We need a four-magnet sheet metal gripper that goes on the end of a robot arm. The buyers are machine builders who fit it into their own loading cells. It has to arrive as a finished unit, and their fitters must be able to swap a worn magnet head with ordinary spanners. It takes steel sheets off a stack one at a time. The usual sheet is 400 x 720 x 2 mm, painted, partly perforated, and weighs 4.3 kg, but heavier solid plate comes along too. Rate each magnet at 175 N working load and 530 N breakaway on clean solid steel of 2 mm or more. The sheet must stay on if air or power fails. Stacks are never flat, so each magnet has to follow 15 mm of height and 12 degrees of slope on its own.

The robot has an ISO 9409-1-125-6-M10 flange and reaches in with it leaning 45 degrees to the sheet. Some customers run other flanges, and that shouldn't mean a new tool. On the arm there is filtered air at 4 bar, with two 6 mm hoses from a valve, and only light 24 V signal wiring. Keep the tool within 350 x 520 mm seen from above, 420 mm from sheet to the highest point of the tool, and 11 kg without the sheet. Expect 0 to 70 °C, oil mist and dust.

We'll build about 100 a year and want a build cost of around 1,800 euros. Our shop has CNC lathes and mills, saws, presses and a welding bay. Laser cutting, casting, forging, moulding, plating, springs and rubber come from regular suppliers.

## Design

**What the loads come to**

Four magnets at 175 N carry 700 N, or 71 kg at rest. The usual sheet weighs 42 N, about 10 N per magnet, so there is a large reserve for holes, paint and acceleration. The case that sizes the structure is breakaway, with 530 N pulling down at one magnet.

The magnets stand on a rectangle of 205 x 376 mm, close to half the sheet's length and width. That balances the overhang against the span. With heads 70 mm square, the footprint is 275 x 446 mm.

**Holding without power**

A plain electromagnet drops the sheet when power fails. An electro-permanent magnet holds, but its switching pulse needs a power driver and heavy wiring, and the arm has only signal wiring. I use permanent magnets and move them by air: down onto a thin floor to grip, up to release.

An ordinary cylinder above each magnet would add its own 31 mm stroke, a second piston and an end wall, and would use up most of the height in hand. So the magnet is itself the piston of a short cylinder with no rod. Air drives it both ways. A spring pressing it down would take force away from the release stroke.

**Force to let go**

The strongest pull, on thick plate, is estimated at 680 N. The 56 mm bore at 4 bar gives 0.4 x π x 56²/4 = 985 N, or about 950 N after seal friction. That is about 1.4 times the pull.

With the air off, a lowered piston holds itself down by its own pull. A raised one weighs about 2.8 N and hangs from a steel disc in the roof by a small magnet with an estimated 8 N. The valve must never feed the release line during an emergency stop, so it must be a 5/3 type that springs to a vented centre.

**Poles, floor and gap**

Eight neodymium sectors of alternate polarity form a ring 51 mm across and 8 mm high on a 4 mm mild steel disc. Eight poles instead of four halve the flux that the sheet has to carry between neighbours, so less leaks into the next sheet.

Each 0.1 mm of gap costs about 30 N, so the floor is only 1.0 mm thick and the poles stop 0.2 mm above it. At 4 bar its clamped edge sees 0.75 x 0.4 x 26²/1.0² = 203 MPa. Stainless 316 yields at about 205 MPa, which leaves nothing in hand. The cap is therefore of XM-19 stainless, which is dearer but yields at about 380 MPa, and doesn't short-circuit the magnets either.

A rubber ring in the underside stands 0.1 mm proud. Two slots run under it so that the face can't suck.

**Following an uneven stack**

Each head hangs on a 20 mm ball in acetal seats, with 15 degrees of tilt. A sprung pin presses on a flat on the ball with about 54 N. At the flat's 8 mm radius that gives 0.43 N m to bring the head back plumb.

Above the ball, a 15 mm stainless rod slides 20 mm in a brass bush. The rod's stop head carries the hanging load. The open spring around the rod works only at touchdown, from about 5.5 N to 21 N (0.78 N/mm over 7 and 27 mm). A shoulder on the rod meets a step in the bush before the spring goes solid. Two nuts on each bush set its height, so the four faces can be levelled after welding.

**A light frame**

The bushes sit 214 mm from the centre. A bare 5 mm plate with 50 mm arms would see 530 x 163 / 208 = 415 MPa at the hub, and would yield. A rib 29 mm high at the hub and 4 mm at its tip brings the arm's peak to about 108 MPa, near 170 mm from the centre, or 139 MPa at the strongest pull of 680 N, against 304's yield of about 205 MPa. Thicker plate would do the same with more mass.

Plate, ribs, hub and flange are stainless 304, which needs no paint on machined faces. At 100 a year and this cost aim, a cast frame would have to pay for its pattern. Laser-cut blanks that locate by tabs, and a bought 45 degree pipe elbow of 101.6 x 3 mm, need only jigs for welding and drilling.

**Meeting the robot**

On the inside of its bend, the elbow covers some of the robot's six screws. A separate aluminium adapter is therefore bolted to the robot first. The tool goes onto its pilot and dowel, and four M8 screws beside the elbow hold it. For another robot flange, only the adapter changes, with its screws and dowel.

**Air and hoses**

One aluminium manifold closes the hub from below. It has two drilled galleries, one for grip and one for release, each with one inlet and four outlets. Eight 6 x 4 mm hoses run in two tied bundles to the heads, and all four magnets switch together. A 1.5 mm throttle behind each release port meters the air out as the piston comes down, to soften the landing.

**How the pieces are made**

- Housings, caps, pistons, rods, bushes and ball parts are turned from bar, and milled or drilled where needed. None needs a mould or die.
- The manifold is milled from plate. Rubber buffers are cut from sheet and springs are coiled.
- Magnets, O-rings, guide strips, fittings, screws, dowels and the elbow are bought.

**Assembly and service**

The frame is welded in a jig, and the bush holes are drilled afterwards from the neck flange, so weld distortion doesn't move them. Pistons, heads and legs are built as separate groups. Each bush is clamped in its arm, the rod goes up through it, the stop head goes on, and the magnet head is screwed on last. Hoses and levelling follow.

To change a head, the fitter pulls two hoses and puts a 13 mm open spanner on the stud's hexagon, in the 9 mm gap above the head.

**Check against the brief**

- **175 N working, 530 N breakaway:** breakaway missed at 70 °C (see below), otherwise to be tested. Breakaway is estimated at 600 N on clean steel, or 540 N at the worst tolerances, before the rubber ring's own. Holes, paint and oil lower it.
- **One sheet at a time:** to be tested. Through a 2 mm sheet with 0.1 mm of paint, the four magnets pull on the next one with an estimated 23 N, over half its weight, and with more if the sheet is saturated. Two magnets stand over the usual sheet's perforations, which let more through, and that has to be worked out first. Thinner or oiled bare sheet needs fanning magnets at the stack.
- **Holds without air or power:** met, since the piston stays down by its own pull, provided the valve doesn't feed the release line. The buyer has yet to confirm that it is the 5/3 type.
- **15 mm and 12 degrees:** 15 mm is met, with 20 mm. The ball allows 15 degrees, but it isn't shown that a head tips by itself. At its 35 mm edge the spring gives only 0.19 to 0.74 N m against the pin's 0.43 N m. Weight, friction and magnet pull must be added, and the springs matched, before release.
- **Robot flange at 45 degrees, other flanges:** met, through the elbow and the adapter.
- **4 bar, two 6 mm hoses, no power wiring:** met, with two inlets and 950 N against a pull of 680 N.
- **350 x 520 mm:** met, at 275 x 446 mm plumb and about 322 x 493 mm with every head leaning fully outward and swivelled by 15 degrees.
- **420 mm height:** met, at 372 mm to the adapter's upper edge.
- **11 kg:** met on an estimate of 8.4 kg, plus about 0.8 kg for the robot adapter with its screws.
- **0 to 70 °C, oil mist and dust:** pull missed at 70 °C, the rest to be tested. The magnets lose pull when hot, about 11% at 70 °C. With a 1.1 mm floor that would leave about 507 N at breakaway. The 1.0 mm floor gives 0.89 x (570 + 30) = 534 N, but tolerances can add 0.2 mm of gap and leave 0.89 x (600 - 60) = 481 N. Thicker magnets have to be worked out before release, with their release force and permanent loss at 70 °C, and the pull must be measured there. Bush and ball have no wipers, and a wear test must show whether dust calls for them.
- **Head change with ordinary spanners:** met, with a 13 mm open spanner. The stud's neck is long enough for a 9 mm gap, since some ordinary spanners wouldn't enter one of 6 mm.
- **1,800 euros:** not costed. Parts, work and sensors must be priced before release. Bar and sheet parts, the bought elbow and the lack of casting tools serve it.

The thin floor is the main trade-off. Air trapped under a landing piston may reach about 6 bar for a moment. A sheet backs the floor then, but without one the same formula gives about 304 MPa. That is far above the yield of 316 and 80% of XM-19's. Gripping in free air must still be avoided until it has been tested. Only the hoses limit the heads' swivel, and no sensor confirms the piston's position, though the housing has a slot for one. If a piston sticks up or halfway, a heavy plate can fall. Protection against that is missed. The slot is level with the raised magnets, so each head must get a plug-in 24 V sensor beside the cap, which bars the lift until it detects the landed magnets. Its type and exact place have to come from a trial at every turn of the piston, since the poles alternate, and with the piston stuck halfway. Its holder, and a lead that follows the head's tilt and stroke, have to be worked out after that.

The model below doesn't yet have the sensors, and they hold up the tool's release.

design.py (build123d, millimetres) builds the pieces and their assembly, and ends with product, the parts list, where each made piece names the folder of its shop programs. Part 1 of 2:

FILE: design.py
"""Four-magnet sheet metal gripper.

A welded cross frame carries four legs. Each leg is a spring plunger, a self-centring ball joint and a short rodless air cylinder
whose piston is a permanent magnet: down it grips the sheet through a thin floor, up it lets go.
"""
import math

from build123d import *


# ---------------------------------------------------------------- threads: diameter, pitch, tap drill
M4, M5, M6, M8 = (4, 0.7, 3.3), (5, 0.8, 4.2), (6, 1, 5), (8, 1.25, 6.8)
G18 = (9.73, 0.907, 8.8)  # ISO 228 G1/8
M4_CLEAR, M5_CLEAR, M6_CLEAR, M8_CLEAR, M10_CLEAR = 4.5, 5.5, 6.6, 9, 11
M6_CBORE, M10_CBORE = 11, 18
EDGE, BREAK = 0.5, 0.3  # lead-in chamfer, broken edge

# ---------------------------------------------------------------- layout
PITCH_X, PITCH_Y = 205, 376  # between gripper centres
SHEET_T = 2  # the sheet lies on the floor; heights named _Z count from its top, where the pole faces are
LEGS = [(-PITCH_X / 2, -PITCH_Y / 2), (PITCH_X / 2, -PITCH_Y / 2), (PITCH_X / 2, PITCH_Y / 2), (-PITCH_X / 2, PITCH_Y / 2)]
ARM_ANGLES = [math.degrees(math.atan2(y, x)) for x, y in LEGS]
ARM_R = math.hypot(*LEGS[0])

# ---------------------------------------------------------------- gripper housing
BODY, CORNER, GRIPPER_H = 70, 4, 70
CAP_D, CAP_H = 70, 18.5
WAIST_D, WAIST_Z0, WAIST_Z1 = 65, 43, 57
BORE_D, ROOF_Z = 56, 58
BORE_LEAD, BORE_LEAD_L = 0.5, 1.6  # lead-in for the piston seal
CAP_THREAD, CAP_PITCH, SPIGOT_Z = 66, 1.5, 5  # the housing reaches down into the cap
CAP_SEAL_D, CAP_SEAL_W, CAP_SEAL = 63.6, 3, (63, 2)  # thread relief that seats the O-ring
PORT_Y, PORT_ON_Z, PORT_OFF_Z = 20, 63.5, 25
PORT_THREAD_L, PORT_DEPTH = 7.5, 10
JET_D, JET_DEPTH = 2.5, 24  # drilling behind the grip port
THROTTLE_D, THROTTLE_Z, THROTTLE_DEPTH = 1.5, 23, 13  # behind the release port: it meters the air out, so the piston lands at under 0.2 m/s
WELL_D, WELL_R, WELL_DEPTH = 8, 22, 7  # two holes in the roof lead up to the grip port and the gauge port
WELLS = [(math.sqrt(WELL_R**2 - PORT_Y**2), PORT_Y), (-WELL_R, 0)]
KEEPER_D, KEEPER_T, KEEPER_SEAT_D, KEEPER_SEAT_H = 20, 1.5, 20.5, 0.5  # steel disc in the roof: it holds the raised piston and shuts the stud's thread
RISER_D, RISER_R, RISER_DEPTH = 2, 29.9, 19.5  # drilling in the spigot's wall, from the release port to under the piston
RISER_X = math.sqrt(RISER_R**2 - PORT_Y**2)
SLOT_Z, SLOT_W, SLOT_LIP = 37, 4, 1.5  # slot across the port face; no sensor is fitted
SLOT_ROOM_W, SLOT_DEPTH = 6, 4  # its undercut
TOP_HOLES = 60  # square of four M4
BACK_Y, BACK_Z = 24, (27.5, 62.5)  # four M5 in the back
BACK_THREAD_L, BACK_DEPTH = 8, 11
PLUG_L, PLUG_THREAD_L, PLUG_DEPTH = 5, 7, 12  # gauge port between the upper two; its plug is set in thread sealant
LABEL_H, LABEL_ARC, LABEL_T = 11, 56, 0.15

# ---------------------------------------------------------------- cap
FLOOR_T, FLOOR_D, FLOOR_R, CAP_STEP_Z = 1, 52, 1.2, 4  # the floor's clamped edge sees 203 MPa at the release pressure; each 0.1 more costs 30 N of pull
CAP_MOUTH_D, CAP_MOUTH_L = 66.8, 4  # seat of the O-ring
RELIEF_W, RELIEF_OVER = 2.5, 0.4  # relief of the inside thread
RING, RING_GROOVE_W, RING_GROOVE_H = (60, 2.5), 3, 2.4  # contact ring in the underside, only 0.1 proud: at breakaway it lifts the sheet off the poles by that much
VENT_W, VENT_H, VENT_R = 3, 2.9, (28.5, 31.5)  # two slots pass under the ring, so the face can't suck; a face spanner's pins fit their inner ends

# ---------------------------------------------------------------- magnet piston
PISTON_D, PISTON_H = 55.5, 21.5
BAND_Z, BAND_GROOVE_W, BAND_ROOT_D, BAND_W, BAND_PLAY, BAND_GAP = (2.2, 16), 4.15, 52.9, 3.9, 0.06, 1.5  # a band at each end keeps the lands off the bore
SEAL_Z, SEAL_GROOVE_W, SEAL_ROOT_D, PISTON_SEAL = 11, 3.15, 51.8, (51, 2.5)
POLES, MAGNET_D, MAGNET_BORE, MAGNET_H, MAGNET_GAP = 8, 51, 8, 8, 0.1  # narrow poles keep the field within one 2 mm sheet
BACKING_T = 4  # the disc carries the flux from pole to pole
POCKET_D, POLE_CLEAR = 51.2, 0.2  # the poles stop short of the floor
PACK_TOL, CAP_TOL = 0.02, 0.03  # plus or minus, on the faces of piston, disc and cap that set the poles' gap to floor and sheet
PACK_THREAD_L, PACK_DRILL_L = 7.5, 8.7  # blind thread for the screw that holds the disc
LANDING_D, LANDING_BORE, LANDING_T, LANDING_GAP = 55.4, 51.4, 0.5, 8  # buffer under the rim; its gap lets the release air under the piston
BUFFER_D, BUFFER_BORE, BUFFER_T, BUFFER_SEAT_D, BUFFER_SEAT_H = 34, 22, 2, 35, 1
LATCH_D, LATCH_T, LATCH_SEAT_D, LATCH_GAP = 15, 2, 15.5, 0.8  # magnet in the crown: 8 N on the keeper, against the piston's 2.8 N; it stays clear when the air squeezes the buffer
PISTON_Z = CAP_STEP_Z + LANDING_T
POCKET_H = FLOOR_T + POLE_CLEAR + MAGNET_H + BACKING_T - PISTON_Z
BUFFER_TOP = PISTON_H - BUFFER_SEAT_H + BUFFER_T
LATCH_Z = BUFFER_TOP - (KEEPER_T - KEEPER_SEAT_H) - LATCH_GAP - LATCH_T
PISTON_STROKE = ROOF_Z - PISTON_Z - BUFFER_TOP

# ---------------------------------------------------------------- ball joint
BALL_Z, BALL_D, BALL_TOP, BALL_PLAY, TILT = 88.5, 20, 6, 0.1, 15
STUD_AF, STUD_HEX_H, STUD_BLANK_D = 13, 4.5, 15  # an open spanner reaches the hexagon between gripper and socket
NECK_D, STUD_THREAD_L, STUD_RELIEF_D, STUD_RELIEF_W = 12, 11, 6.2, 2
SOCKET_D, SOCKET_TIP_D, SOCKET_BELOW, SOCKET_ABOVE = 40, 25, 9.5, 14.5  # from the ball's centre
SOCKET_MOUTH_D = 36
SEAT_D, SEAT_PLAY, SEAT_H, SEAT_GAP, SEAT_MOUTH_D = 24, 0.08, 6.5, 0.1, 16.4
LIP_BELOW, LIP_OUT_D = 8.3, 21.5  # the lip that stops the neck, and room for the hexagon under it
FOOT_THREAD, FOOT_PITCH, FOOT_H, FOOT_RELIEF_W = 35, 1, 6, 1.5  # the rod's foot screws into the socket and shuts the seats in
SPRING_BOSS_D, SPRING_BOSS_H = 18, 1.5  # on foot and bush, it centres each end of the spring
PIN_HOLE_D, PIN_HOLE_R = 3, 13.5  # for a pin spanner
# A sprung pin in the rod presses on the ball's flat: it holds the gripper plumb up to 0.5 N m, or 1 g sideways, and brings it back
PIN_HEAD_D, PIN_HEAD_H, PIN_D, PIN_L, PIN_TIP_D, PIN_TIP_L, PIN_LIFT = 16, 2, 10, 16, 6.2, 3, 2.2
PIN_ROOM_D, PIN_GUIDE_L, PIN_DRILL_D = 17, 20, 9.8
CENTRING_D, CENTRING_WIRE, CENTRING_COILS, CENTRING_L, CENTRING_FREE = 9.2, 1.3, 8, 20, 27.5
PIN_ROOM_H = BALL_TOP + PIN_HEAD_H + PIN_LIFT - SEAT_H
PIN_BORE_L = BALL_TOP + PIN_L + CENTRING_L - SEAT_H

# ---------------------------------------------------------------- spring plunger
ROD_D, PLUNGER_STROKE = 15, 20
STEM_D, ROD_PLAY, REGISTER_H = 12, 0.05, 3
ROD_THREAD_L, ROD_DRILL_L = 14, 17
BUSH_D, BUSH_PITCH, BUSH_Z, BUSH_L = 22, 1.5, 132.5, 42
BUSH_BORE_L = 35.5  # its step stops the rod's shoulder
HEAD_D, HEAD_H, HEAD_R, HEAD_CBORE_H = 20, 13, 1.5, 5.5
HEAD_HOLE_Z, HEAD_HOLE_L = 8.5, 2.5  # hole in its side, for a hook spanner
NUT_AF, NUT_H = 36, 6
WASHER_D, WASHER_T = 32, 1
SPRING_D, SPRING_WIRE, SPRING_COILS = 21, 1.2, 3
SPRING_FREE = 38.5
ROD_Z = BALL_Z + SEAT_H
SPRING_Z = ROD_Z + FOOT_H
SPRING_L = BUSH_Z - SPRING_Z
HEAD_Z = BUSH_Z + BUSH_L
ROD_L = HEAD_Z + REGISTER_H - ROD_Z
ROD_SHOULDER = BUSH_Z + BUSH_BORE_L - PLUNGER_STROKE - ROD_Z

# ---------------------------------------------------------------- frame
PLATE_Z, PLATE_T, ARM_W, ARM_OVER, ARM_TIP_R, ARM_HOLE_D, ARM_ROOT_R = 154, 5, 50, 25, 15, 22.5, 1
OPENING_X, OPENING_Y, OPENING_R = 74, 56, 4  # the manifold reaches up through it
RIB_T, RIB_H, RIB_TIP_H, RIB_END = 5, 29, 4, 190
TAB_AT, TAB_L, TAB_H, TAB_PLAY = (85, 155), 15, 4, 0.4  # tabs set the ribs for welding
TUBE_D, TUBE_L, ELBOW_R = 101.6, 47, 133.5
ELBOW_WALL, ELBOW_ANGLE = 3, 45  # the tube ends at a robot flange
HUB_WALL = 5  # it takes the pull of the ribs at 40 MPa under the working load, 120 at breakaway
HUB_SPIGOT_D, HUB_SPIGOT_H = 95, 2.5  # centres the elbow and backs its weld
WINDOW_H = 16  # in the hub's back, for the two air inlets
RIB_GAP, TAB_SLIDE = 0.1, 1.2  # each rib slides along its slots until it meets the tube
RIB_START = TUBE_D / 2 + RIB_GAP
TUBE_Z = PLATE_Z + PLATE_T
ELBOW_Z = TUBE_Z + TUBE_L

# ---------------------------------------------------------------- manifold, which also closes the hub
COVER_T, COVER_SCREW_R, COVER_SCREW_ANGLES = 4, 42, (0, 120, 240)
COVER_WASHER = (10, 5.3, 1)  # ISO 7089 M5
GALLERY_Y, OUTLET_X = (-16, 0), (-24, -8, 8, 24)  # grip and release; legs 1 to 4
GALLERY_Z, GALLERY_L = 20, 65
BLOCK_X, BLOCK_Y, BLOCK_H, BLOCK_R = 72, 38, 28, 3
RECESS_R, RECESS_H = 8.5, 10  # the outlets lie sunk to their collets
BLOCK_AT = sum(GALLERY_Y) / 2
ROW_PITCH = GALLERY_Y[1] - GALLERY_Y[0]
COVER_Z = PLATE_Z - COVER_T
WINDOW_Z = COVER_Z + GALLERY_Z - TUBE_Z

# ---------------------------------------------------------------- neck flange and robot adapter
FLANGE_D, FLANGE_T, FLANGE_BORE, FLANGE_SEAT_D, FLANGE_SEAT_H = 114, 10, 96, 102, 2
FLANGE_SCREW_R, FLANGE_SCREW_ANGLES = 65, (65, 115, 245, 295)  # on both sides of the elbow, where a straight driver passes it
EAR_W, EAR_ROOT_R, DOWEL_EAR_W, FLANGE_DOWEL_HOLE = 20, 4, 14, 6.1
ADAPTER_D, ADAPTER_H, ADAPTER_BORE, PILOT_H, PILOT_PLAY = 150, 18, 68, 3, 0.06
ISO_R, ISO_SCREW_ANGLES = 62.5, range(30, 360, 60)  # ISO 9409-1-125-6-M10, the flange of robots that carry 100 kg and more
ISO_SPIGOT_D, ISO_SPIGOT_H, ISO_PLAY, ISO_SEAT_Z = 80, 5, 0.02, 11
FLANGE_DOWEL_AT, FLANGE_DOWEL = (FLANGE_SCREW_R, 0), (6, 12, 7)  # diameter, length, depth pressed in
ISO_DOWEL_AT, ISO_DOWEL = (-ISO_R, 0), (10, 20, 11)
DOWEL_PRESS, DOWEL_REAM_STOCK, DOWEL_REAM_OVER, DOWEL_DRILL_OVER = 0.02, 0.2, 0.5, 2

# ---------------------------------------------------------------- hoses and fittings
HOSE_D, HOSE_BORE, HOSE_PITCH = 6, 4, 6.2
FITTING_AF, FITTING_HEX_L, FITTING_D, FITTING_L = 13, 10, 12, 14
FITTING_THREAD_L, FITTING_STOP, FITTING_BORE, COLLET_IN = 5.5, 2, 6.2, 4
COLLET_D, COLLET_RIM_D, COLLET_OUT, COLLET_RIM_T = 8.5, 12, 4.5, 2.5
COLLET_CATCH_D, COLLET_CATCH_L = 10, 1.5
TIE_W, TIE_T, TIE_HEAD, TIE_ROOM = 2.5, 1, 4, 12.2

# ---------------------------------------------------------------- the sheet that is carried
SHEET_X, SHEET_Y = 400, 720
SHEET_AT, SHEET_TURN = (7, 14), -1.7
PERF_D, PERF_PITCH, PERF_COLUMNS, PERF_ROWS, PERF_START = 7, 13, 17, 12, (-58, -232)

ON_Z = (Align.CENTER, Align.CENTER, Align.MIN)
UNDER_Z = (Align.CENTER, Align.CENTER, Align.MAX)
POINT = math.tan(math.radians(31))  # height of a 118 degree drill's point, by its radius


def half_section(*points):
    """A closed outline of (radius, height), to be revolved about Z."""
    with BuildSketch(Plane.XZ) as section:
        with BuildLine():
            Polyline(*points, close=True)
        make_face()
    return section.sketch


def sink(d, depth):
    """A flat-bottomed hole at each current location."""
    Cylinder(d / 2, depth, align=UNDER_Z, mode=Mode.SUBTRACT)


def drill(d, depth):
    """A drilled hole with its point at each current location."""
    sink(d, depth)
    with Locations(Pos(0, 0, -depth) * Rot(180, 0, 0)):
        Cone(d / 2, 0, d / 2 * POINT, align=ON_Z, mode=Mode.SUBTRACT)


def tap(thread, length, depth):
    """A blind tapped hole at each current location."""
    drill(thread[2], depth)
    sink(thread[0], length)


def rim(part, d, z):
    """The circular edge of that diameter at that height."""
    return [e for e in part.edges().filter_by(GeomType.CIRCLE) if abs(e.radius - d / 2) < 1e-4 and abs(e.arc_center.Z - z) < 1e-4]


def on_circle(r, angles):
    return [(r * math.cos(math.radians(a)), r * math.sin(math.radians(a))) for a in angles]


def lip_r(below):
    """Radius of the cone that the tilted neck sweeps, so far below the ball's centre."""
    return NECK_D / 2 / math.cos(math.radians(TILT)) + below * math.tan(math.radians(TILT))


def perforations():
    """Two staggered fields of holes, alike when the sheet is turned round."""
    field = [(PERF_START[0] + (column + (row + 1) % 2 / 2) * PERF_PITCH, PERF_START[1] + row * PERF_PITCH) for row in range(PERF_ROWS) for column in range(PERF_COLUMNS)]
    return field + [(-x, -y) for x, y in field]


# ================================================================ magnet gripper
def make_housing():
    """Stands on the plane of the pole face; the ports look toward +x."""
    with BuildPart() as housing:
        with BuildSketch(Plane.XY.offset(CAP_H)) as block:
            Rectangle(BODY, BODY)
            chamfer(block.vertices(), CORNER)
        extrude(amount=GRIPPER_H - CAP_H)
        revolve(half_section((WAIST_D / 2, WAIST_Z0), (BODY, WAIST_Z0), (BODY, WAIST_Z1), (WAIST_D / 2, WAIST_Z1)), Axis.Z, mode=Mode.SUBTRACT)
        # threaded spigot with its seal groove, and the cylinder bore
        revolve(half_section((0, SPIGOT_Z), (CAP_THREAD / 2 - 1, SPIGOT_Z), (CAP_THREAD / 2, SPIGOT_Z + 1), (CAP_THREAD / 2, CAP_H - CAP_SEAL_W),
                             (CAP_SEAL_D / 2, CAP_H - CAP_SEAL_W), (CAP_SEAL_D / 2, CAP_H), (0, CAP_H)), Axis.Z)
        revolve(half_section((0, SPIGOT_Z), (BORE_D / 2 + BORE_LEAD, SPIGOT_Z), (BORE_D / 2, SPIGOT_Z + BORE_LEAD_L), (BORE_D / 2, ROOF_Z), (0, ROOF_Z)), Axis.Z, mode=Mode.SUBTRACT)
        # top: thread for the ball stud, four mounting threads
        with Locations((0, 0, GRIPPER_H)):
            sink(M8[0], GRIPPER_H - ROOF_Z)
            with GridLocations(TOP_HOLES, TOP_HOLES, 2, 2):
                sink(M4[0], GRIPPER_H - WAIST_Z1)
        chamfer(rim(housing, M8[0], GRIPPER_H), BREAK)
        # roof: seat of the keeper, and the two wells
        with Locations((0, 0, ROOF_Z + KEEPER_SEAT_H)):
            sink(KEEPER_SEAT_D, KEEPER_SEAT_H)
        with Locations(*[Plane((x, y, ROOF_Z), z_dir=(0, 0, -1)) for x, y in WELLS]):
            drill(WELL_D, WELL_DEPTH)
        # front: grip port above, release port below, sensor slot
        front = Plane.YZ.offset(BODY / 2)
        with Locations(front):
            with Locations((PORT_Y, PORT_ON_Z), (PORT_Y, PORT_OFF_Z)):
                sink(G18[2], PORT_DEPTH)
                sink(G18[0], PORT_THREAD_L)
            with Locations((PORT_Y, PORT_ON_Z)):
                drill(JET_D, JET_DEPTH)
            with Locations((PORT_Y, THROTTLE_Z)):
                drill(THROTTLE_D, THROTTLE_DEPTH)
            with Locations((0, SLOT_Z)):
                Box(BODY, SLOT_W, SLOT_DEPTH, align=UNDER_Z, mode=Mode.SUBTRACT)
            with Locations((0, SLOT_Z, -SLOT_LIP)):
                Box(BODY, SLOT_ROOM_W, SLOT_DEPTH - SLOT_LIP, align=UNDER_Z, mode=Mode.SUBTRACT)
        with Locations(Plane((RISER_X, PORT_Y, SPIGOT_Z), z_dir=(0, 0, -1))):
            drill(RISER_D, RISER_DEPTH)
        # back: four mounting threads and the gauge port
        with Locations(Plane((-BODY / 2, 0, 0), x_dir=(0, -1, 0), z_dir=(-1, 0, 0))):
            with Locations(*[(side * BACK_Y, z) for side in (-1, 1) for z in BACK_Z]):
                tap(M5, BACK_THREAD_L, BACK_DEPTH)
            with Locations((0, BACK_Z[1])):
                tap(M5, PLUG_THREAD_L, PLUG_DEPTH)
    return housing.part


def make_cap():
    with BuildPart() as cap:
        Cylinder(CAP_D / 2, CAP_H, align=ON_Z)
        with Locations((0, 0, CAP_H)):
            sink(CAP_MOUTH_D, CAP_MOUTH_L)
            sink(CAP_THREAD, CAP_H - CAP_STEP_Z)
            sink(FLOOR_D, CAP_H - FLOOR_T)
        with Locations((0, 0, CAP_STEP_Z + RELIEF_W)):
            sink(CAP_THREAD + RELIEF_OVER, RELIEF_W)
        chamfer(rim(cap, CAP_D, 0) + rim(cap, CAP_MOUTH_D, CAP_H), EDGE)
        fillet(rim(cap, FLOOR_D, FLOOR_T), FLOOR_R)
        with BuildSketch():  # groove of the contact ring
            Circle(RING[0] / 2 + RING_GROOVE_W)
            Circle(RING[0] / 2, mode=Mode.SUBTRACT)
        extrude(amount=RING_GROOVE_H, mode=Mode.SUBTRACT)
        with BuildSketch():  # vents and spanner slots
            with PolarLocations(sum(VENT_R) / 2, 2):
                SlotCenterToCenter(VENT_R[1] - VENT_R[0], VENT_W)
        extrude(amount=VENT_H, mode=Mode.SUBTRACT)
    return cap.part


def make_piston():
    """Stands on its rim."""
    with BuildPart() as piston:
        Cylinder(PISTON_D / 2, PISTON_H, align=ON_Z)
        for z, width, root in (*[(z, BAND_GROOVE_W, BAND_ROOT_D) for z in BAND_Z], (SEAL_Z, SEAL_GROOVE_W, SEAL_ROOT_D)):
            revolve(half_section((root / 2, z), (BORE_D / 2, z), (BORE_D / 2, z + width), (root / 2, z + width)), Axis.Z, mode=Mode.SUBTRACT)
        Cylinder(POCKET_D / 2, POCKET_H, align=ON_Z, mode=Mode.SUBTRACT)
        with Locations(Pos(0, 0, POCKET_H) * Rot(180, 0, 0)):
            sink(M4[2], PACK_DRILL_L)
            sink(M4[0], PACK_THREAD_L)
        with Locations((0, 0, PISTON_H)):
            sink(BUFFER_SEAT_D, BUFFER_SEAT_H)
            sink(LATCH_SEAT_D, PISTON_H - LATCH_Z)
        chamfer(rim(piston, PISTON_D, PISTON_H) + rim(piston, POCKET_D, 0), BREAK)
    return piston.part


def make_backing_disc():
    with BuildPart() as disc:
        Cylinder(MAGNET_D / 2, BACKING_T, align=ON_Z)
        Hole(M4_CLEAR / 2)
        chamfer(rim(disc, MAGNET_D, BACKING_T), EDGE)
    return disc.part


def make_magnet():
    """One sector of the ring, magnetised along z. Half of the copies have north down, half south, and they alternate."""
    with BuildPart() as magnet:
        with BuildSketch():
            Circle(MAGNET_D / 2)
            Circle(MAGNET_BORE / 2, mode=Mode.SUBTRACT)
            with Locations((MAGNET_GAP / 2 / math.sin(math.pi / POLES), 0)):
                Polygon((0, 0), *on_circle(MAGNET_D, (-180 / POLES, 180 / POLES)), align=None, mode=Mode.INTERSECT)
        extrude(amount=MAGNET_H)
        chamfer(rim(magnet, MAGNET_D, 0) + rim(magnet, MAGNET_D, MAGNET_H), EDGE)
    return magnet.part


def make_disc(outside, height):
    with BuildPart() as disc:
        Cylinder(outside / 2, height, align=ON_Z)
    return disc.part


def make_keeper():
    return make_disc(KEEPER_D, KEEPER_T)


def make_ring(outside, bore, height):
    with BuildPart() as ring:
        with BuildSketch():
            Circle(outside / 2)
            Circle(bore / 2, mode=Mode.SUBTRACT)
        extrude(amount=height)
    return ring.part


def make_buffer():
    return make_ring(BUFFER_D, BUFFER_BORE, BUFFER_T)


def make_landing_buffer():
    with BuildPart() as buffer:
        add(make_ring(LANDING_D, LANDING_BORE, LANDING_T))
        with Locations((LANDING_D / 2, 0, 0)):
            Box(LANDING_GAP, LANDING_GAP, LANDING_T, align=ON_Z, mode=Mode.SUBTRACT)
    return buffer.part


def make_guide_band():
    with BuildPart() as band:
        add(make_ring(BORE_D - BAND_PLAY, BAND_ROOT_D, BAND_W))
        with Locations(Pos(BORE_D / 2, 0, BAND_W / 2) * Rot(30, 0, 0)):
            Box(BAND_W * 2, BAND_GAP, BAND_W * 2, mode=Mode.SUBTRACT)
    return band.part


def make_o_ring(bore, cord):
    with BuildPart() as ring:
        Torus((bore + cord) / 2, cord / 2)
    return ring.part


def make_label():
    with BuildPart() as label:
        r = WAIST_D / 2
        revolve(half_section((r, -LABEL_H / 2), (r + LABEL_T, -LABEL_H / 2), (r + LABEL_T, LABEL_H / 2), (r, LABEL_H / 2)), Axis.Z, LABEL_ARC)
    return label.part


# ================================================================ ball joint
def make_ball_stud():
    """Stands on the underside of its hexagon."""
    centre = BALL_Z - GRIPPER_H
    with BuildPart() as stud:
        with BuildSketch():
            RegularPolygon(STUD_AF / 2, 6, major_radius=False)
            Circle(STUD_BLANK_D / 2, mode=Mode.INTERSECT)
        extrude(amount=STUD_HEX_H)
        Cylinder(NECK_D / 2, centre, align=ON_Z)
        with Locations((0, 0, centre)):
            Sphere(BALL_D / 2)
        split(bisect_by=Plane.XY.offset(centre + BALL_TOP), keep=Keep.BOTTOM)
        revolve(half_section((0, 0), (STUD_RELIEF_D / 2, 0), (STUD_RELIEF_D / 2, -STUD_RELIEF_W), (M8[0] / 2, -STUD_RELIEF_W), (M8[0] / 2, 1 - STUD_THREAD_L),
                             (M8[0] / 2 - 1, -STUD_THREAD_L), (0, -STUD_THREAD_L)), Axis.Z)
    return stud.part


def make_ball_socket():
    """About the ball's centre."""
    taper = (SOCKET_D - SOCKET_TIP_D) / 2
    with BuildPart() as socket:
        revolve(half_section((0, -SOCKET_BELOW), (SOCKET_TIP_D / 2, -SOCKET_BELOW), (SOCKET_D / 2, taper - SOCKET_BELOW), (SOCKET_D / 2, SOCKET_ABOVE), (0, SOCKET_ABOVE)), Axis.Z)
        with Locations((0, 0, SOCKET_ABOVE)):
            sink(SOCKET_MOUTH_D, SOCKET_ABOVE - SEAT_H - FOOT_H)
            sink(FOOT_THREAD, SOCKET_ABOVE - SEAT_H)
            sink(SEAT_D, SOCKET_ABOVE + SEAT_H)
        with Locations((0, 0, SEAT_H + FOOT_RELIEF_W)):
            sink(FOOT_THREAD + RELIEF_OVER, FOOT_RELIEF_W)
        revolve(half_section((0, -SEAT_H), (lip_r(SEAT_H), -SEAT_H), (lip_r(LIP_BELOW), -LIP_BELOW), (LIP_OUT_D / 2, -LIP_BELOW), (LIP_OUT_D / 2, -SOCKET_BELOW),
                             (0, -SOCKET_BELOW)), Axis.Z, mode=Mode.SUBTRACT)
        chamfer(rim(socket, SEAT_D, SEAT_H) + rim(socket, SOCKET_D, SOCKET_ABOVE), EDGE)
    return socket.part


def make_ball_seat():
    """About the ball's centre; two of them face each other."""
    with BuildPart() as seat:
        with Locations((0, 0, SEAT_GAP)):
            Cylinder((SEAT_D - SEAT_PLAY) / 2, SEAT_H - SEAT_GAP, align=ON_Z)
        chamfer(seat.edges().filter_by(GeomType.CIRCLE), EDGE)
        Sphere((BALL_D + BALL_PLAY) / 2, mode=Mode.SUBTRACT)
        Cylinder(SEAT_MOUTH_D / 2, SEAT_H, align=ON_Z, mode=Mode.SUBTRACT)
    return seat.part


def make_centring_pin():
    """Stands on the face that presses on the ball."""
    with BuildPart() as pin:
        Cylinder(PIN_HEAD_D / 2, PIN_HEAD_H, align=ON_Z)
        Cylinder((PIN_D - ROD_PLAY) / 2, PIN_L, align=ON_Z)
        Cylinder(PIN_TIP_D / 2, PIN_L + PIN_TIP_L, align=ON_Z)
        chamfer(rim(pin, PIN_D - ROD_PLAY, PIN_L) + rim(pin, PIN_TIP_D, PIN_L + PIN_TIP_L), BREAK)
    return pin.part


def make_centring_spring():
    return make_ring(CENTRING_D, CENTRING_D - 2 * CENTRING_WIRE, CENTRING_L)


# ================================================================ spring plunger
def make_rod():
    """Stands on its threaded foot."""
    with BuildPart() as rod:
        Cylinder(FOOT_THREAD / 2, FOOT_H, align=ON_Z)
        chamfer(rod.edges().filter_by(GeomType.CIRCLE), EDGE)
        Cylinder(SPRING_BOSS_D / 2, FOOT_H + SPRING_BOSS_H, align=ON_Z)
        Cylinder((ROD_D - ROD_PLAY) / 2, ROD_SHOULDER, align=ON_Z)
        Cylinder((STEM_D - ROD_PLAY) / 2, ROD_L, align=ON_Z)
        chamfer(rim(rod, ROD_D - ROD_PLAY, ROD_SHOULDER) + rim(rod, STEM_D - ROD_PLAY, ROD_L), EDGE)
        with Locations((0, 0, ROD_L)):
            tap(M6, ROD_THREAD_L, ROD_DRILL_L)
        # from below: room, guide and spring chamber of the centring pin; two holes for a pin spanner
        with Locations(Rot(180, 0, 0)):
            sink(PIN_ROOM_D, PIN_ROOM_H)
            sink(PIN_D, PIN_GUIDE_L)
            sink(PIN_DRILL_D, PIN_BORE_L)
            with PolarLocations(PIN_HOLE_R, 2):
                sink(PIN_HOLE_D, FOOT_H)
        chamfer(rim(rod, PIN_D, PIN_ROOM_H), BREAK)
    return rod.part


def make_guide_bush():
    with BuildPart() as bush:
        Cylinder(BUSH_D / 2, BUSH_L, align=ON_Z)
        Cylinder(SPRING_BOSS_D / 2, SPRING_BOSS_H, align=UNDER_Z)
        with Locations((0, 0, BUSH_BORE_L)):
            sink(ROD_D, BUSH_BORE_L + SPRING_BOSS_H)
        Cylinder(STEM_D / 2, BUSH_L, align=ON_Z, mode=Mode.SUBTRACT)
        chamfer(rim(bush, BUSH_D, 0) + rim(bush, ROD_D, -SPRING_BOSS_H), BREAK)
        chamfer(rim(bush, BUSH_D, BUSH_L), 1)
    return bush.part


def make_stop_head():
    with BuildPart() as head:
        Cylinder(HEAD_D / 2, HEAD_H, align=ON_Z)
        Cylinder(STEM_D / 2, REGISTER_H, align=ON_Z, mode=Mode.SUBTRACT)
        with Locations((0, 0, HEAD_H)):
            CounterBoreHole(M6_CLEAR / 2, M6_CBORE / 2, HEAD_CBORE_H)
        fillet(rim(head, HEAD_D, HEAD_H), HEAD_R)
        chamfer(rim(head, HEAD_D, 0) + rim(head, STEM_D, 0), BREAK)
        with Locations(Plane((0, HEAD_D / 2, HEAD_HOLE_Z), z_dir=(0, 1, 0))):
            drill(PIN_HOLE_D, HEAD_HOLE_L)
    return head.part


def make_nut_blank(across_flats, height):
    """A hexagon whose corners are turned off at 30 degrees on both faces."""
    corner = across_flats / math.sqrt(3)
    drop = (corner - across_flats / 2) * math.tan(math.radians(30))
    with BuildPart() as blank:
        with BuildSketch():
            RegularPolygon(across_flats / 2, 6, major_radius=False)
        extrude(amount=height)
        revolve(half_section((0, 0), (across_flats / 2, 0), (corner, drop), (corner, height - drop), (across_flats / 2, height), (0, height)), Axis.Z, mode=Mode.INTERSECT)
    return blank.part


def make_lock_nut():
    with BuildPart() as nut:
        add(make_nut_blank(NUT_AF, NUT_H))
        Cylinder(BUSH_D / 2, NUT_H, align=ON_Z, mode=Mode.SUBTRACT)
    return nut.part


def make_spring():
    return make_ring(SPRING_D, SPRING_D - 2 * SPRING_WIRE, SPRING_L)


# ================================================================ frame
def make_cross_plate():
    with BuildPart() as plate:
        with BuildSketch() as outline:
            Circle(TUBE_D / 2)
            for angle in ARM_ANGLES[:2]:
                RectangleRounded(2 * (ARM_R + ARM_OVER), ARM_W, ARM_TIP_R, rotation=angle)
            fillet([v for v in outline.vertices() if math.hypot(v.X, v.Y) < TUBE_D and abs(v.Y) > 1], ARM_ROOT_R)
            RectangleRounded(OPENING_X, OPENING_Y, OPENING_R, mode=Mode.SUBTRACT)
            with Locations(*LEGS):
                Circle(ARM_HOLE_D / 2, mode=Mode.SUBTRACT)
            with Locations(*[Rot(0, 0, angle) * Pos(at, 0) for angle in ARM_ANGLES for at in TAB_AT]):
                Rectangle(TAB_L + TAB_SLIDE, RIB_T + TAB_PLAY, mode=Mode.SUBTRACT)
        extrude(amount=PLATE_T)
        with Locations(*on_circle(COVER_SCREW_R, COVER_SCREW_ANGLES)):
            Hole(M5[0] / 2)
    return plate.part


def make_rib():
    """Lies flat; x counts from the hub's axis."""
    with BuildPart() as rib:
        with BuildSketch():
            Polygon((RIB_START, 0), (RIB_END, 0), (RIB_END, RIB_TIP_H), (RIB_START, RIB_H), align=None)
            with Locations(*[(at, -TAB_H / 2) for at in TAB_AT]):
                Rectangle(TAB_L, TAB_H)
        extrude(amount=RIB_T)
    return rib.part


def make_hub_tube():
    with BuildPart() as hub:
        Cylinder(TUBE_D / 2, TUBE_L, align=ON_Z)
        Cylinder(HUB_SPIGOT_D / 2, TUBE_L + HUB_SPIGOT_H, align=ON_Z)
        Hole(TUBE_D / 2 - HUB_WALL)
        chamfer(rim(hub, HUB_SPIGOT_D, TUBE_L + HUB_SPIGOT_H), EDGE)
        with BuildSketch(Plane.YZ):  # window of the inlets
            with Locations((BLOCK_AT, WINDOW_Z)):
                SlotCenterToCenter(ROW_PITCH, WINDOW_H)
        extrude(amount=-TUBE_D, mode=Mode.SUBTRACT)
    return hub.part


def make_elbow():
    with BuildPart() as elbow:
        with BuildSketch():
            Circle(TUBE_D / 2)
            Circle(TUBE_D / 2 - ELBOW_WALL, mode=Mode.SUBTRACT)
        revolve(axis=Axis((-ELBOW_R, 0, 0), (0, -1, 0)), revolution_arc=ELBOW_ANGLE)
    return elbow.part


def make_neck_flange():
    """A ring with an ear for each screw and one for the dowel"""
    with BuildPart() as flange:
        with BuildSketch() as outline:
            Circle(FLANGE_D / 2)
            for angle, width in (*[(angle, EAR_W) for angle in FLANGE_SCREW_ANGLES], (0, DOWEL_EAR_W)):
                with Locations(Rot(0, 0, angle) * Pos(FLANGE_SCREW_R / 2, 0)):
                    SlotCenterToCenter(FLANGE_SCREW_R, width)
            fillet([v for v in outline.vertices() if abs(math.hypot(v.X, v.Y) - FLANGE_D / 2) < 1e-4], EAR_ROOT_R)
        extrude(amount=FLANGE_T)
        Cylinder(FLANGE_SEAT_D / 2, FLANGE_SEAT_H, align=ON_Z, mode=Mode.SUBTRACT)
        Hole(FLANGE_BORE / 2)
        chamfer(rim(flange, FLANGE_BORE, FLANGE_T), EDGE)
        with Locations(*on_circle(FLANGE_SCREW_R, FLANGE_SCREW_ANGLES)):
            Hole(M8_CLEAR / 2)
        with Locations(FLANGE_DOWEL_AT):
            Hole(FLANGE_DOWEL_HOLE / 2)
    return flange.part


def make_robot_adapter():
    """Stands on the face that meets the neck flange. It stays on the robot; for a robot with another flange, only this piece changes"""
    with BuildPart() as adapter:
        Cylinder(ADAPTER_D / 2, ADAPTER_H, align=ON_Z)
        Cylinder((FLANGE_BORE - PILOT_PLAY) / 2, PILOT_H, align=UNDER_Z)
        Cylinder((ISO_SPIGOT_D - ISO_PLAY) / 2, ADAPTER_H + ISO_SPIGOT_H, align=ON_Z)
        Hole(ADAPTER_BORE / 2)
        chamfer(rim(adapter, ADAPTER_D, 0) + rim(adapter, ADAPTER_D, ADAPTER_H) + rim(adapter, FLANGE_BORE - PILOT_PLAY, -PILOT_H)
                + rim(adapter, ISO_SPIGOT_D - ISO_PLAY, ADAPTER_H + ISO_SPIGOT_H), EDGE)
        # from below: screws to the robot, threads for the neck flange
        with Locations(*[Pos(x, y) * Rot(180, 0, 0) for x, y in on_circle(ISO_R, ISO_SCREW_ANGLES)]):
            CounterBoreHole(M10_CLEAR / 2, M10_CBORE / 2, ISO_SEAT_Z)
        with Locations(*on_circle(FLANGE_SCREW_R, FLANGE_SCREW_ANGLES)):
            Hole(M8[0] / 2)
        # a dowel in each face
        for place, (d, _, depth) in ((Pos(*ISO_DOWEL_AT, ADAPTER_H), ISO_DOWEL), (Pos(*FLANGE_DOWEL_AT) * Rot(180, 0, 0), FLANGE_DOWEL)):
            with Locations(place):
                drill(d - DOWEL_REAM_STOCK, depth + DOWEL_DRILL_OVER)
                sink(d - DOWEL_PRESS, depth + DOWEL_REAM_OVER)
    return adapter.part


def make_manifold():
    """Stands on its underside: a round cover, with a block that reaches up into the hub and holds both air circuits."""
    with BuildPart() as manifold:
        Cylinder(TUBE_D / 2, COVER_T, align=ON_Z)
        with Locations(*on_circle(COVER_SCREW_R, COVER_SCREW_ANGLES)):
            Hole(M5_CLEAR / 2)
        with BuildSketch():
            with Locations((0, BLOCK_AT)):
                RectangleRounded(BLOCK_X, BLOCK_Y, BLOCK_R)
        extrude(amount=BLOCK_H)
        # from below: eight outlets in a recess
        with BuildSketch():
            with Locations((0, BLOCK_AT)):
                RectangleRounded(2 * (OUTLET_X[-1] + RECESS_R), ROW_PITCH + 2 * RECESS_R, RECESS_R)
        extrude(amount=RECESS_H, mode=Mode.SUBTRACT)
        with Locations(*[Pos(x, y, RECESS_H) * Rot(180, 0, 0) for x in OUTLET_X for y in GALLERY_Y]):
            tap(G18, PORT_THREAD_L, GALLERY_Z - RECESS_H)
        # from the back: two inlets and their galleries
        with Locations(*[Pos(-BLOCK_X / 2, y, GALLERY_Z) * Rot(0, -90, 0) for y in GALLERY_Y]):
            tap(G18, PORT_THREAD_L, GALLERY_L)
    return manifold.part


def make_sheet():
    with BuildPart() as sheet:
        with BuildSketch():
            Rectangle(SHEET_X, SHEET_Y)
            with Locations(*perforations()):
                Circle(PERF_D / 2, mode=Mode.SUBTRACT)
        extrude(amount=SHEET_T)
    return sheet.part


# ================================================================ bought parts
def key_socket(across_flats, depth, z):
    with BuildSketch(Plane.XY.offset(z - depth)) as hexagon:
        RegularPolygon(across_flats / 2, 6, major_radius=False)
    return extrude(hexagon.sketch, depth, mode=Mode.SUBTRACT)


def make_cap_screw(d, length, head_d, key):
    with BuildPart() as screw:
        Cylinder(d / 2, length, align=UNDER_Z)
        Cylinder(head_d / 2, d, align=ON_Z)
        chamfer(rim(screw, d, -length) + rim(screw, head_d, d), EDGE)
        key_socket(key, 0.55 * d, d)
    return screw.part


def make_plug():
    with BuildPart() as plug:
        Cylinder(M5[0] / 2, PLUG_L, align=UNDER_Z)
        chamfer(rim(plug, M5[0], -PLUG_L), EDGE)
        key_socket(2.5, 2, 0)
    return plug.part


def make_dowel(d, length):
    with BuildPart() as dowel:
        Cylinder(d / 2, length, align=ON_Z)
        chamfer(dowel.edges().filter_by(GeomType.CIRCLE), d / 10)
    return dowel.part


def make_fitting():
    """Straight push-in fitting with a captive seal, on the face that it seals against."""
    with BuildPart() as fitting:
        add(make_nut_blank(FITTING_AF, FITTING_HEX_L))
        Cylinder(FITTING_D / 2, FITTING_L, align=ON_Z)
        Cylinder(G18[0] / 2, FITTING_THREAD_L, align=UNDER_Z)
        with Locations((0, 0, FITTING_L)):
            sink(COLLET_D, COLLET_IN)
            sink(FITTING_BORE, FITTING_L - FITTING_STOP)
            sink(HOSE_BORE, FITTING_L + FITTING_THREAD_L)
        with Locations((0, 0, FITTING_L - COLLET_IN + COLLET_CATCH_L)):
            sink(COLLET_CATCH_D, COLLET_CATCH_L)
    return fitting.part


def make_collet():
    with BuildPart() as collet:
        Cylinder(COLLET_D / 2, COLLET_IN, align=UNDER_Z)
        Cylinder(COLLET_D / 2, COLLET_OUT, align=ON_Z)
        with Locations((0, 0, -COLLET_IN)):
            Cylinder(COLLET_CATCH_D / 2, COLLET_CATCH_L, align=ON_Z)
        with Locations((0, 0, COLLET_OUT)):
            Cylinder(COLLET_RIM_D / 2, COLLET_RIM_T, align=UNDER_Z)
        fillet(rim(collet, COLLET_RIM_D, COLLET_OUT), 1)
        Hole(FITTING_BORE / 2)
    return collet.part


def make_tie():
    with BuildPart() as tie:
        with BuildSketch():
            RectangleRounded(TIE_ROOM + 2 * TIE_T, TIE_ROOM + 2 * TIE_T, HOSE_D / 2 + TIE_T)
            with Locations((-(TIE_ROOM + TIE_HEAD) / 2, 0)):
                Rectangle(TIE_HEAD, TIE_HEAD)
            RectangleRounded(TIE_ROOM, TIE_ROOM, HOSE_D / 2, mode=Mode.SUBTRACT)
        extrude(amount=TIE_W / 2, both=True)
    return tie.part


# ================================================================ places
TOOL = Pos(0, 0, SHEET_T)
AXES = [TOOL * Pos(x, y) for x, y in LEGS]
GRIPPERS = [axis * Rot(0, 0, 0 if x < 0 else 180) for axis, (x, y) in zip(AXES, LEGS)]  # ports inward
PISTONS = [gripper * Pos(0, 0, PISTON_Z) for gripper in GRIPPERS]
LABEL_TURNS, HEAD_TURNS = (-42, 120, -40, -20), (30, 100, 135, 0)
UPPER_NUT_TURNS, LOWER_NUT_TURNS = (20, 2, 32, 20), (20, 2, 20, 20)


def along_elbow(angle):
    return TOOL * Pos(-ELBOW_R, 0, ELBOW_Z) * Rot(0, -angle, 0) * Pos(ELBOW_R, 0, 0)


FLANGE = along_elbow(ELBOW_ANGLE) * Pos(0, 0, -FLANGE_SEAT_H)
ADAPTER = FLANGE * Pos(0, 0, FLANGE_T)
PORTS = [gripper * Pos(BODY / 2, PORT_Y, z) * Rot(0, 90, 0) * Rot(0, 0, 30) for gripper in GRIPPERS for z in (PORT_ON_Z, PORT_OFF_Z)]
MANIFOLD = TOOL * Pos(0, 0, COVER_Z)
OUTLETS = [MANIFOLD * Pos(x, y, RECESS_H) * Rot(180, 0, 0) for x in OUTLET_X for y in GALLERY_Y]
INLETS = [MANIFOLD * Pos(-BLOCK_X / 2, y, GALLERY_Z) * Rot(0, -90, 0) for y in GALLERY_Y]
FITTINGS = PORTS + OUTLETS + INLETS
COVER_SCREW_PLACES = [MANIFOLD * Pos(x, y) * Rot(180, 0, 0) for x, y in on_circle(COVER_SCREW_R, COVER_SCREW_ANGLES)]

# The middle line of each bundle of four hoses, from the hub outward: point and heading. A tie sits at each of the last two.
FRONT_BUNDLE = [((-7, -18, 96), (0.4, -0.2, -0.9)), ((12, -40, 48), (0.12, -0.8, -0.58)), ((18, -109, 40), (-0.1, -1, 0.05))]
REAR_BUNDLE = [((5, 6, 94), (-0.35, 0.4, -0.85)), ((-9, 40, 48), (0.08, 0.8, -0.58)), ((-3, 117, 43), (0.05, 1, 0.03))]
FRONT_LAY, REAR_LAY = (0, 1.3), (-70, 1.6)  # twist and spread at the first point, where the hoses aren't yet tied
# Where each hose swings between the last tie and its port, in the order of PORTS.
LOOPS = [((0, -146, 49), (-0.65, -0.7, 0.3)), ((-5, -157, 29), (-0.7, -0.7, -0.1)),
         ((18, -180, 56), (0.1, -1, 0.2)), ((10, -185, 26), (0.35, -1, -0.1)),
         ((14, 156, 57), (0.65, 0.65, 0.35)), ((14, 156, 31), (0.65, 0.7, -0.3)),
         ((-10, 186, 54), (-0.4, 0.9, 0.2)), ((-6, 184, 30), (-0.4, 0.9, -0.15))]


def across(point, heading):
    """The plane across a bundle, with its x toward +x."""
    way = Vector(heading).normalized()
    return Plane(Vector(point) + (0, 0, SHEET_T), x_dir=Vector(1, 0, 0) - way * way.X, z_dir=way)


def spot(place, x=0, y=0, z=0):
    return [round(v, 3) for v in (place * Pos(x, y, z)).position]


def way(place, sign=1):
    return [round(sign * v, 5) for v in Plane(place).z_dir]


def hose(k):
    """From outlet k of the manifold, along its bundle, to port k."""
    leg, lower = divmod(k, 2)
    x, y = LEGS[leg]
    dx, dy = math.copysign(HOSE_PITCH / 2, x), math.copysign(HOSE_PITCH / 2, -y) * (-1 if lower else 1)
    loose, *tied = [across(*station).location for station in (FRONT_BUNDLE if y < 0 else REAR_BUNDLE)]
    twist, spread = FRONT_LAY if y < 0 else REAR_LAY
    return {"d": HOSE_D, "finish": "#2f95e8 plastic", "through": [
        ["frame", spot(OUTLETS[k], z=FITTING_STOP), way(OUTLETS[k])],
        ["frame", spot(OUTLETS[k], z=FITTING_L + COLLET_OUT), way(OUTLETS[k])],
        ["frame", spot(loose * Rot(0, 0, twist), spread * dx, spread * dy), way(loose)],
        *[["frame", spot(station, dx, dy), way(station)] for station in tied],
        [f"gripper {leg + 1}", spot(TOOL, *LOOPS[k][0]), list(LOOPS[k][1])],
        [f"gripper {leg + 1}", spot(PORTS[k], z=FITTING_L + COLLET_OUT), way(PORTS[k], -1)],
        [f"gripper {leg + 1}", spot(PORTS[k], z=FITTING_STOP), way(PORTS[k], -1)]]}

if __name__ == "__main__":
    housing, cap, piston, backing_disc, magnet, buffer = make_housing(), make_cap(), make_piston(), make_backing_disc(), make_magnet(), make_buffer()
    guide_band, landing_buffer, keeper, holding_magnet = make_guide_band(), make_landing_buffer(), make_keeper(), make_disc(LATCH_D, LATCH_T)
    piston_seal, cap_seal, contact_ring = make_o_ring(*PISTON_SEAL), make_o_ring(*CAP_SEAL), make_o_ring(*RING)
    plug, label, fitting, collet = make_plug(), make_label(), make_fitting(), make_collet()
    ball_stud, ball_socket, ball_seat, centring_pin, centring_spring = make_ball_stud(), make_ball_socket(), make_ball_seat(), make_centring_pin(), make_centring_spring()
    rod, guide_bush, stop_head, lock_nut, spring = make_rod(), make_guide_bush(), make_stop_head(), make_lock_nut(), make_spring()
    washer, cover_washer = make_ring(WASHER_D, BUSH_D + 0.2, WASHER_T), make_ring(*COVER_WASHER)
    rib, tie = make_rib(), make_tie()
    m4x10, m5x10, m6x16 = make_cap_screw(4, 10, 7, 3), make_cap_screw(5, 10, 8.5, 4), make_cap_screw(6, 16, 10, 5)
    m8x25, m10x20 = make_cap_screw(8, 25, 13, 6), make_cap_screw(10, 20, 16, 8)
    over = Rot(180, 0, 0)

    assembly = Compound(children=[
        TOOL * Pos(0, 0, PLATE_Z) * make_cross_plate(),  # Cross plate-1
        *[TOOL * Rot(0, 0, angle) * Pos(0, RIB_T / 2, TUBE_Z) * Rot(90, 0, 0) * rib for angle in ARM_ANGLES],  # Rib
        TOOL * Pos(0, 0, TUBE_Z) * make_hub_tube(),  # Hub tube-1
        along_elbow(0) * make_elbow(),  # Elbow-1
        FLANGE * make_neck_flange(),  # Neck flange-1
        ADAPTER * make_robot_adapter(),  # Robot adapter-1
        *[FLANGE * Pos(x, y) * over * m8x25 for x, y in on_circle(FLANGE_SCREW_R, FLANGE_SCREW_ANGLES)],  # Flange screw with thread lock
        *[ADAPTER * Pos(x, y, ISO_SEAT_Z) * over * m10x20 for x, y in on_circle(ISO_R, ISO_SCREW_ANGLES)],  # Robot screw with thread lock
        ADAPTER * Pos(*FLANGE_DOWEL_AT, FLANGE_DOWEL[2] - FLANGE_DOWEL[1]) * make_dowel(*FLANGE_DOWEL[:2]),  # Flange dowel-1
        ADAPTER * Pos(*ISO_DOWEL_AT, ADAPTER_H - ISO_DOWEL[2]) * make_dowel(*ISO_DOWEL[:2]),  # Robot dowel-1
        MANIFOLD * make_manifold(),  # Hub manifold-1
        *[place * cover_washer for place in COVER_SCREW_PLACES],  # Cover washer
        *[place * Pos(0, 0, COVER_WASHER[2]) * m5x10 for place in COVER_SCREW_PLACES],  # Cover screw with thread lock
        *[across(*station).location * tie for station in FRONT_BUNDLE[-2:] + REAR_BUNDLE[-2:]],  # Hose tie
        *[axis * Pos(0, 0, BUSH_Z) * guide_bush for axis in AXES],  # Guide bush
        *[axis * Pos(0, 0, z) * washer for z in (PLATE_Z - WASHER_T, TUBE_Z) for axis in AXES],  # Bush washer
        *[axis * Pos(0, 0, PLATE_Z - WASHER_T - NUT_H) * Rot(0, 0, turn) * lock_nut for axis, turn in zip(AXES, LOWER_NUT_TURNS)],  # Lock nut
        *[axis * Pos(0, 0, TUBE_Z + WASHER_T) * Rot(0, 0, turn) * lock_nut for axis, turn in zip(AXES, UPPER_NUT_TURNS)],  # Lock nut
        *[axis * Pos(0, 0, SPRING_Z) * spring for axis in AXES],  # Plunger spring
        *[axis * Pos(0, 0, ROD_Z) * rod for axis in AXES],  # Plunger rod
        *[axis * Pos(0, 0, HEAD_Z) * Rot(0, 0, turn) * stop_head for axis, turn in zip(AXES, HEAD_TURNS)],  # Stop head
        *[axis * Pos(0, 0, HEAD_Z + HEAD_H - HEAD_CBORE_H) * m6x16 for axis in AXES],  # Head screw with thread lock
        *[axis * Pos(0, 0, BALL_Z + BALL_TOP) * centring_pin for axis in AXES],  # Centring pin
        *[axis * Pos(0, 0, BALL_Z + BALL_TOP + PIN_L) * centring_spring for axis in AXES],  # Centring spring
        *[axis * Pos(0, 0, BALL_Z) * ball_socket for axis in AXES],  # Ball socket
        *[axis * Pos(0, 0, BALL_Z) * Rot(turn, 0, 0) * ball_seat for turn in (180, 0) for axis in AXES],  # Ball seat
        *[gripper * Pos(0, 0, GRIPPER_H) * ball_stud for gripper in GRIPPERS],  # Ball stud
        *[gripper * Pos(0, 0, ROOF_Z + KEEPER_SEAT_H - KEEPER_T) * keeper for gripper in GRIPPERS],  # Keeper
        *[gripper * housing for gripper in GRIPPERS],  # Cylinder housing
        *[gripper * cap for gripper in GRIPPERS],  # Bottom cap
        *[gripper * Pos(0, 0, CAP_H - CAP_SEAL_W / 2) * cap_seal for gripper in GRIPPERS],  # Cap seal
        *[gripper * Pos(0, 0, RING_GROOVE_H - RING[1] / 2) * contact_ring for gripper in GRIPPERS],  # Contact ring
        *[gripper * Pos(-BODY / 2, 0, BACK_Z[1]) * Rot(0, -90, 0) * plug for gripper in GRIPPERS],  # Gauge plug
        *[gripper * Pos(0, 0, (WAIST_Z0 + WAIST_Z1) / 2) * Rot(0, 0, turn) * label for gripper, turn in zip(GRIPPERS, LABEL_TURNS)],  # Type label
        *[place * piston for place in PISTONS],  # Piston
        *[place * Pos(0, 0, POCKET_H - BACKING_T) * backing_disc for place in PISTONS],  # Backing disc
        *[place * Pos(0, 0, POCKET_H - BACKING_T - MAGNET_H) * Rot(0, 0, 360 * k / POLES) * magnet for place in PISTONS for k in range(POLES)],  # Magnet
        *[place * Pos(0, 0, POCKET_H - BACKING_T) * over * m4x10 for place in PISTONS],  # Disc screw with thread lock
        *[place * Pos(0, 0, LATCH_Z) * holding_magnet for place in PISTONS],  # Holding magnet
        *[place * Pos(0, 0, -LANDING_T) * landing_buffer for place in PISTONS],  # Landing buffer
        *[place * Pos(0, 0, z + (BAND_GROOVE_W - BAND_W) / 2) * guide_band for z in BAND_Z for place in PISTONS],  # Guide band
        *[place * Pos(0, 0, SEAL_Z + SEAL_GROOVE_W / 2) * piston_seal for place in PISTONS],  # Piston seal
        *[place * Pos(0, 0, PISTON_H - BUFFER_SEAT_H) * buffer for place in PISTONS],  # Buffer
        *[place * fitting for place in FITTINGS],  # Push-in fitting
        *[place * Pos(0, 0, FITTING_L) * collet for place in FITTINGS],  # Fitting collet
        TOOL * Pos(*SHEET_AT, -SHEET_T) * Rot(0, 0, SHEET_TURN) * make_sheet(),  # Perforated sheet-1
    ])

    NUMBERS = (1, 2, 3, 4)
    UP, DOWN = [0, 0, 1], [0, 0, -1]
    AIR_BAR, WORKING_N, BREAKAWAY_N = 4, 175, 530  # a gripper, on clean solid steel of 2 mm or more; holes, paint and oil lower it
    # Through a 2 mm sheet the four grippers pull on the next one with 23 N or more at 0.1 mm of paint, over half of its weight. Thinner or oiled bare sheet needs fanning magnets at the stack.
    PISTON_N = round(AIR_BAR / 10 * math.pi * BORE_D**2 / 4)
    SEAL_FRICTION_N = 35
    STRONGEST_PULL_N = 680  # on thick plate with the contact ring pressed flat; the release air must overcome it

    def copies(name, numbers=NUMBERS):
        return [f"{name}-{n}" for n in numbers]

    def thread(male, size, start, end):
        return {"male": male, "d": size[0], "pitch": size[1], "from": list(start), "to": list(end)}

    def on_axis(male, size, z0, z1):
        return thread(male, size, (0, 0, z0), (0, 0, z1))

    def put(names, towards, travel):
        return {"put": [names] if isinstance(names, str) else names, "from": towards, "travel": travel}

    def fittings(*numbers):
        return [put([f"Push-in fitting-{n}", f"Fitting collet-{n}"], way(FITTINGS[n - 1]), 10) for n in numbers]

    def magnets(n):
        return copies("Magnet", range(POLES * (n - 1) + 1, POLES * n + 1))

    def leg_groups(n):
        back = way(PORTS[2 * n - 1], -1)
        label_way = way(GRIPPERS[n - 1] * Rot(0, 0, LABEL_TURNS[n - 1] + LABEL_ARC / 2) * Rot(0, 90, 0))
        return [
            {"group": f"piston {n}", "steps": [{"put": [f"Piston-{n}"]}, put(f"Backing disc-{n}", DOWN, 15), put(f"Disc screw with thread lock-{n}", DOWN, 20),
                                               *[put(name, DOWN, 15) for name in magnets(n)], put(f"Landing buffer-{n}", DOWN, 5), put(f"Holding magnet-{n}", UP, 5), put(f"Buffer-{n}", UP, 5),
                                               put(f"Guide band-{n}", DOWN, 15), put(f"Piston seal-{n}", UP, 15), put(f"Guide band-{n + 4}", UP, 10)]},
            {"group": f"gripper {n}", "steps": [{"put": [f"Cylinder housing-{n}"]}, put(f"Keeper-{n}", DOWN, 60), put(f"@piston {n}", DOWN, 25), put(f"Cap seal-{n}", DOWN, 20),
                                                put(f"Bottom cap-{n}", DOWN, 25), put(f"Contact ring-{n}", DOWN, 5), put(f"Gauge plug-{n}", back, 8), *fittings(2 * n - 1, 2 * n),
                                                put(f"Type label-{n}", label_way, 25)]},
            {"group": f"leg {n}", "steps": [{"put": [f"Ball socket-{n}"]}, put(f"Ball seat-{n}", UP, 30), put(f"Ball stud-{n}", UP, 50), put(f"Ball seat-{n + 4}", UP, 25),
                                            put(f"Centring pin-{n}", UP, 15), put(f"Centring spring-{n}", UP, 10), put(f"Plunger rod-{n}", UP, 40), put(f"Plunger spring-{n}", UP, 85)]},
            {"group": f"bush {n}", "steps": [{"put": [f"Guide bush-{n}"]}, put(f"Lock nut-{n}", UP, 35), put(f"Bush washer-{n}", UP, 30)]}]

    def leg_steps(n):
        """The gripper goes on last, and comes off first, by the stud's hexagon."""
        return [put(f"@bush {n}", DOWN, 30), put(f"Bush washer-{n + 4}", UP, 20), put(f"Lock nut-{n + 4}", UP, 20),
                put(f"@leg {n}", DOWN, 50), put(f"Stop head-{n}", UP, 10), put(f"Head screw with thread lock-{n}", UP, 25), put(f"@gripper {n}", DOWN, 15)]

    def each(joint, value, numbers=NUMBERS):
        return {joint.format(n): value for n in numbers}

    FITTING_NAME = "straight push-in fitting G1/8 for 6 mm hose, 10 bar, with captive seal"
    PEEL = 3  # degrees by which the sheet is peeled off its stack

    product = {
        "name": "Four-magnet sheet metal gripper",
        "yearly": 100,
        "part_of": "industrial robot arm",
        "stands": False,
        "mounted": ["Robot adapter-1"],
        "pieces": {
            # The frame is blasted before it is passivated; its pieces list only the blasting
            "Cross plate": {"folder": "cross_plate", "material": "stainless steel 304", "finish": "bead-blasted stainless steel"},
            "Rib": {"folder": "rib", "material": "stainless steel 304", "finish": "bead-blasted stainless steel"},
            "Hub tube": {"folder": "hub_tube", "material": "stainless steel 304", "finish": "bead-blasted stainless steel"},
            "Elbow": {"bought": "butt-weld elbow 45 degrees EN 10253-4, 101.6 x 3, R 133.5", "material": "stainless steel 304", "finish": "bead-blasted stainless steel", "grams": 770},
            "Neck flange": {"folder": "neck_flange", "material": "stainless steel 304", "finish": "bead-blasted stainless steel"},
            "Robot adapter": {"folder": "robot_adapter", "material": "aluminium 6061-T6", "finish": "anodised aluminium"},
            "Hub manifold": {"folder": "hub_manifold", "material": "aluminium 6061-T6", "finish": "anodised aluminium"},
            "Flange screw with thread lock": {"bought": "ISO4762 M8x25"},
            "Robot screw with thread lock": {"bought": "ISO4762 M10x20", "hosted": True},
            "Flange dowel": {"bought": "ISO2338 6x12"},
            "Robot dowel": {"bought": "ISO2338 10x20"},
            "Cover screw with thread lock": {"bought": "ISO4762 M5x10", "finish": "stainless steel"},
            "Cover washer": {"bought": "ISO7089 M5", "finish": "stainless steel"},
            "Hose tie": {"bought": "cable tie 2.5 x 100", "material": "PA6", "finish": "black plastic", "grams": 0.2, "flexible": True},
            "Guide bush": {"folder": "guide_bush", "material": "brass C360", "finish": "brass", "threads": [on_axis(True, (BUSH_D, BUSH_PITCH), 0, BUSH_L)]},
            "Bush washer": {"bought": "shim washer DIN 988 22 x 32 x 1", "material": "stainless steel 304", "finish": "stainless steel", "grams": 3},
            "Lock nut": {"folder": "lock_nut", "material": "aluminium 6061-T6", "finish": "anodised aluminium", "threads": [on_axis(False, (BUSH_D, BUSH_PITCH), 0, NUT_H)]},
            "Plunger spring": {"folder": "plunger_spring", "material": "stainless steel 304", "finish": "dark grey steel"},  # hard-drawn spring wire, 1.4310
            "Plunger rod": {"folder": "plunger_rod", "material": "stainless steel 303", "finish": "polished stainless steel",
                            "threads": [on_axis(True, (FOOT_THREAD, FOOT_PITCH), 0, FOOT_H)]},
            "Stop head": {"folder": "stop_head", "material": "stainless steel 303", "finish": "polished stainless steel"},
            "Head screw with thread lock": {"bought": "ISO4762 M6x16", "finish": "stainless steel"},
            "Centring pin": {"folder": "centring_pin", "material": "free-cutting steel 11SMnPb30", "finish": "blackened steel"},
            "Centring spring": {"folder": "centring_spring", "material": "spring steel", "finish": "dark grey steel"},
            "Ball socket": {"folder": "ball_socket", "material": "aluminium 6061-T6", "finish": "anodised aluminium",
                            "threads": [on_axis(False, (FOOT_THREAD, FOOT_PITCH), SEAT_H + FOOT_RELIEF_W, SEAT_H + FOOT_H)]},
            "Ball seat": {"folder": "ball_seat", "material": "acetal (POM)", "finish": "white plastic"},
            "Ball stud": {"folder": "ball_stud", "material": "brass C360", "finish": "brass", "threads": [on_axis(True, M8, -STUD_THREAD_L, -STUD_RELIEF_W)]},
            "Keeper": {"folder": "keeper", "material": "steel DC01", "finish": "zinc steel"},
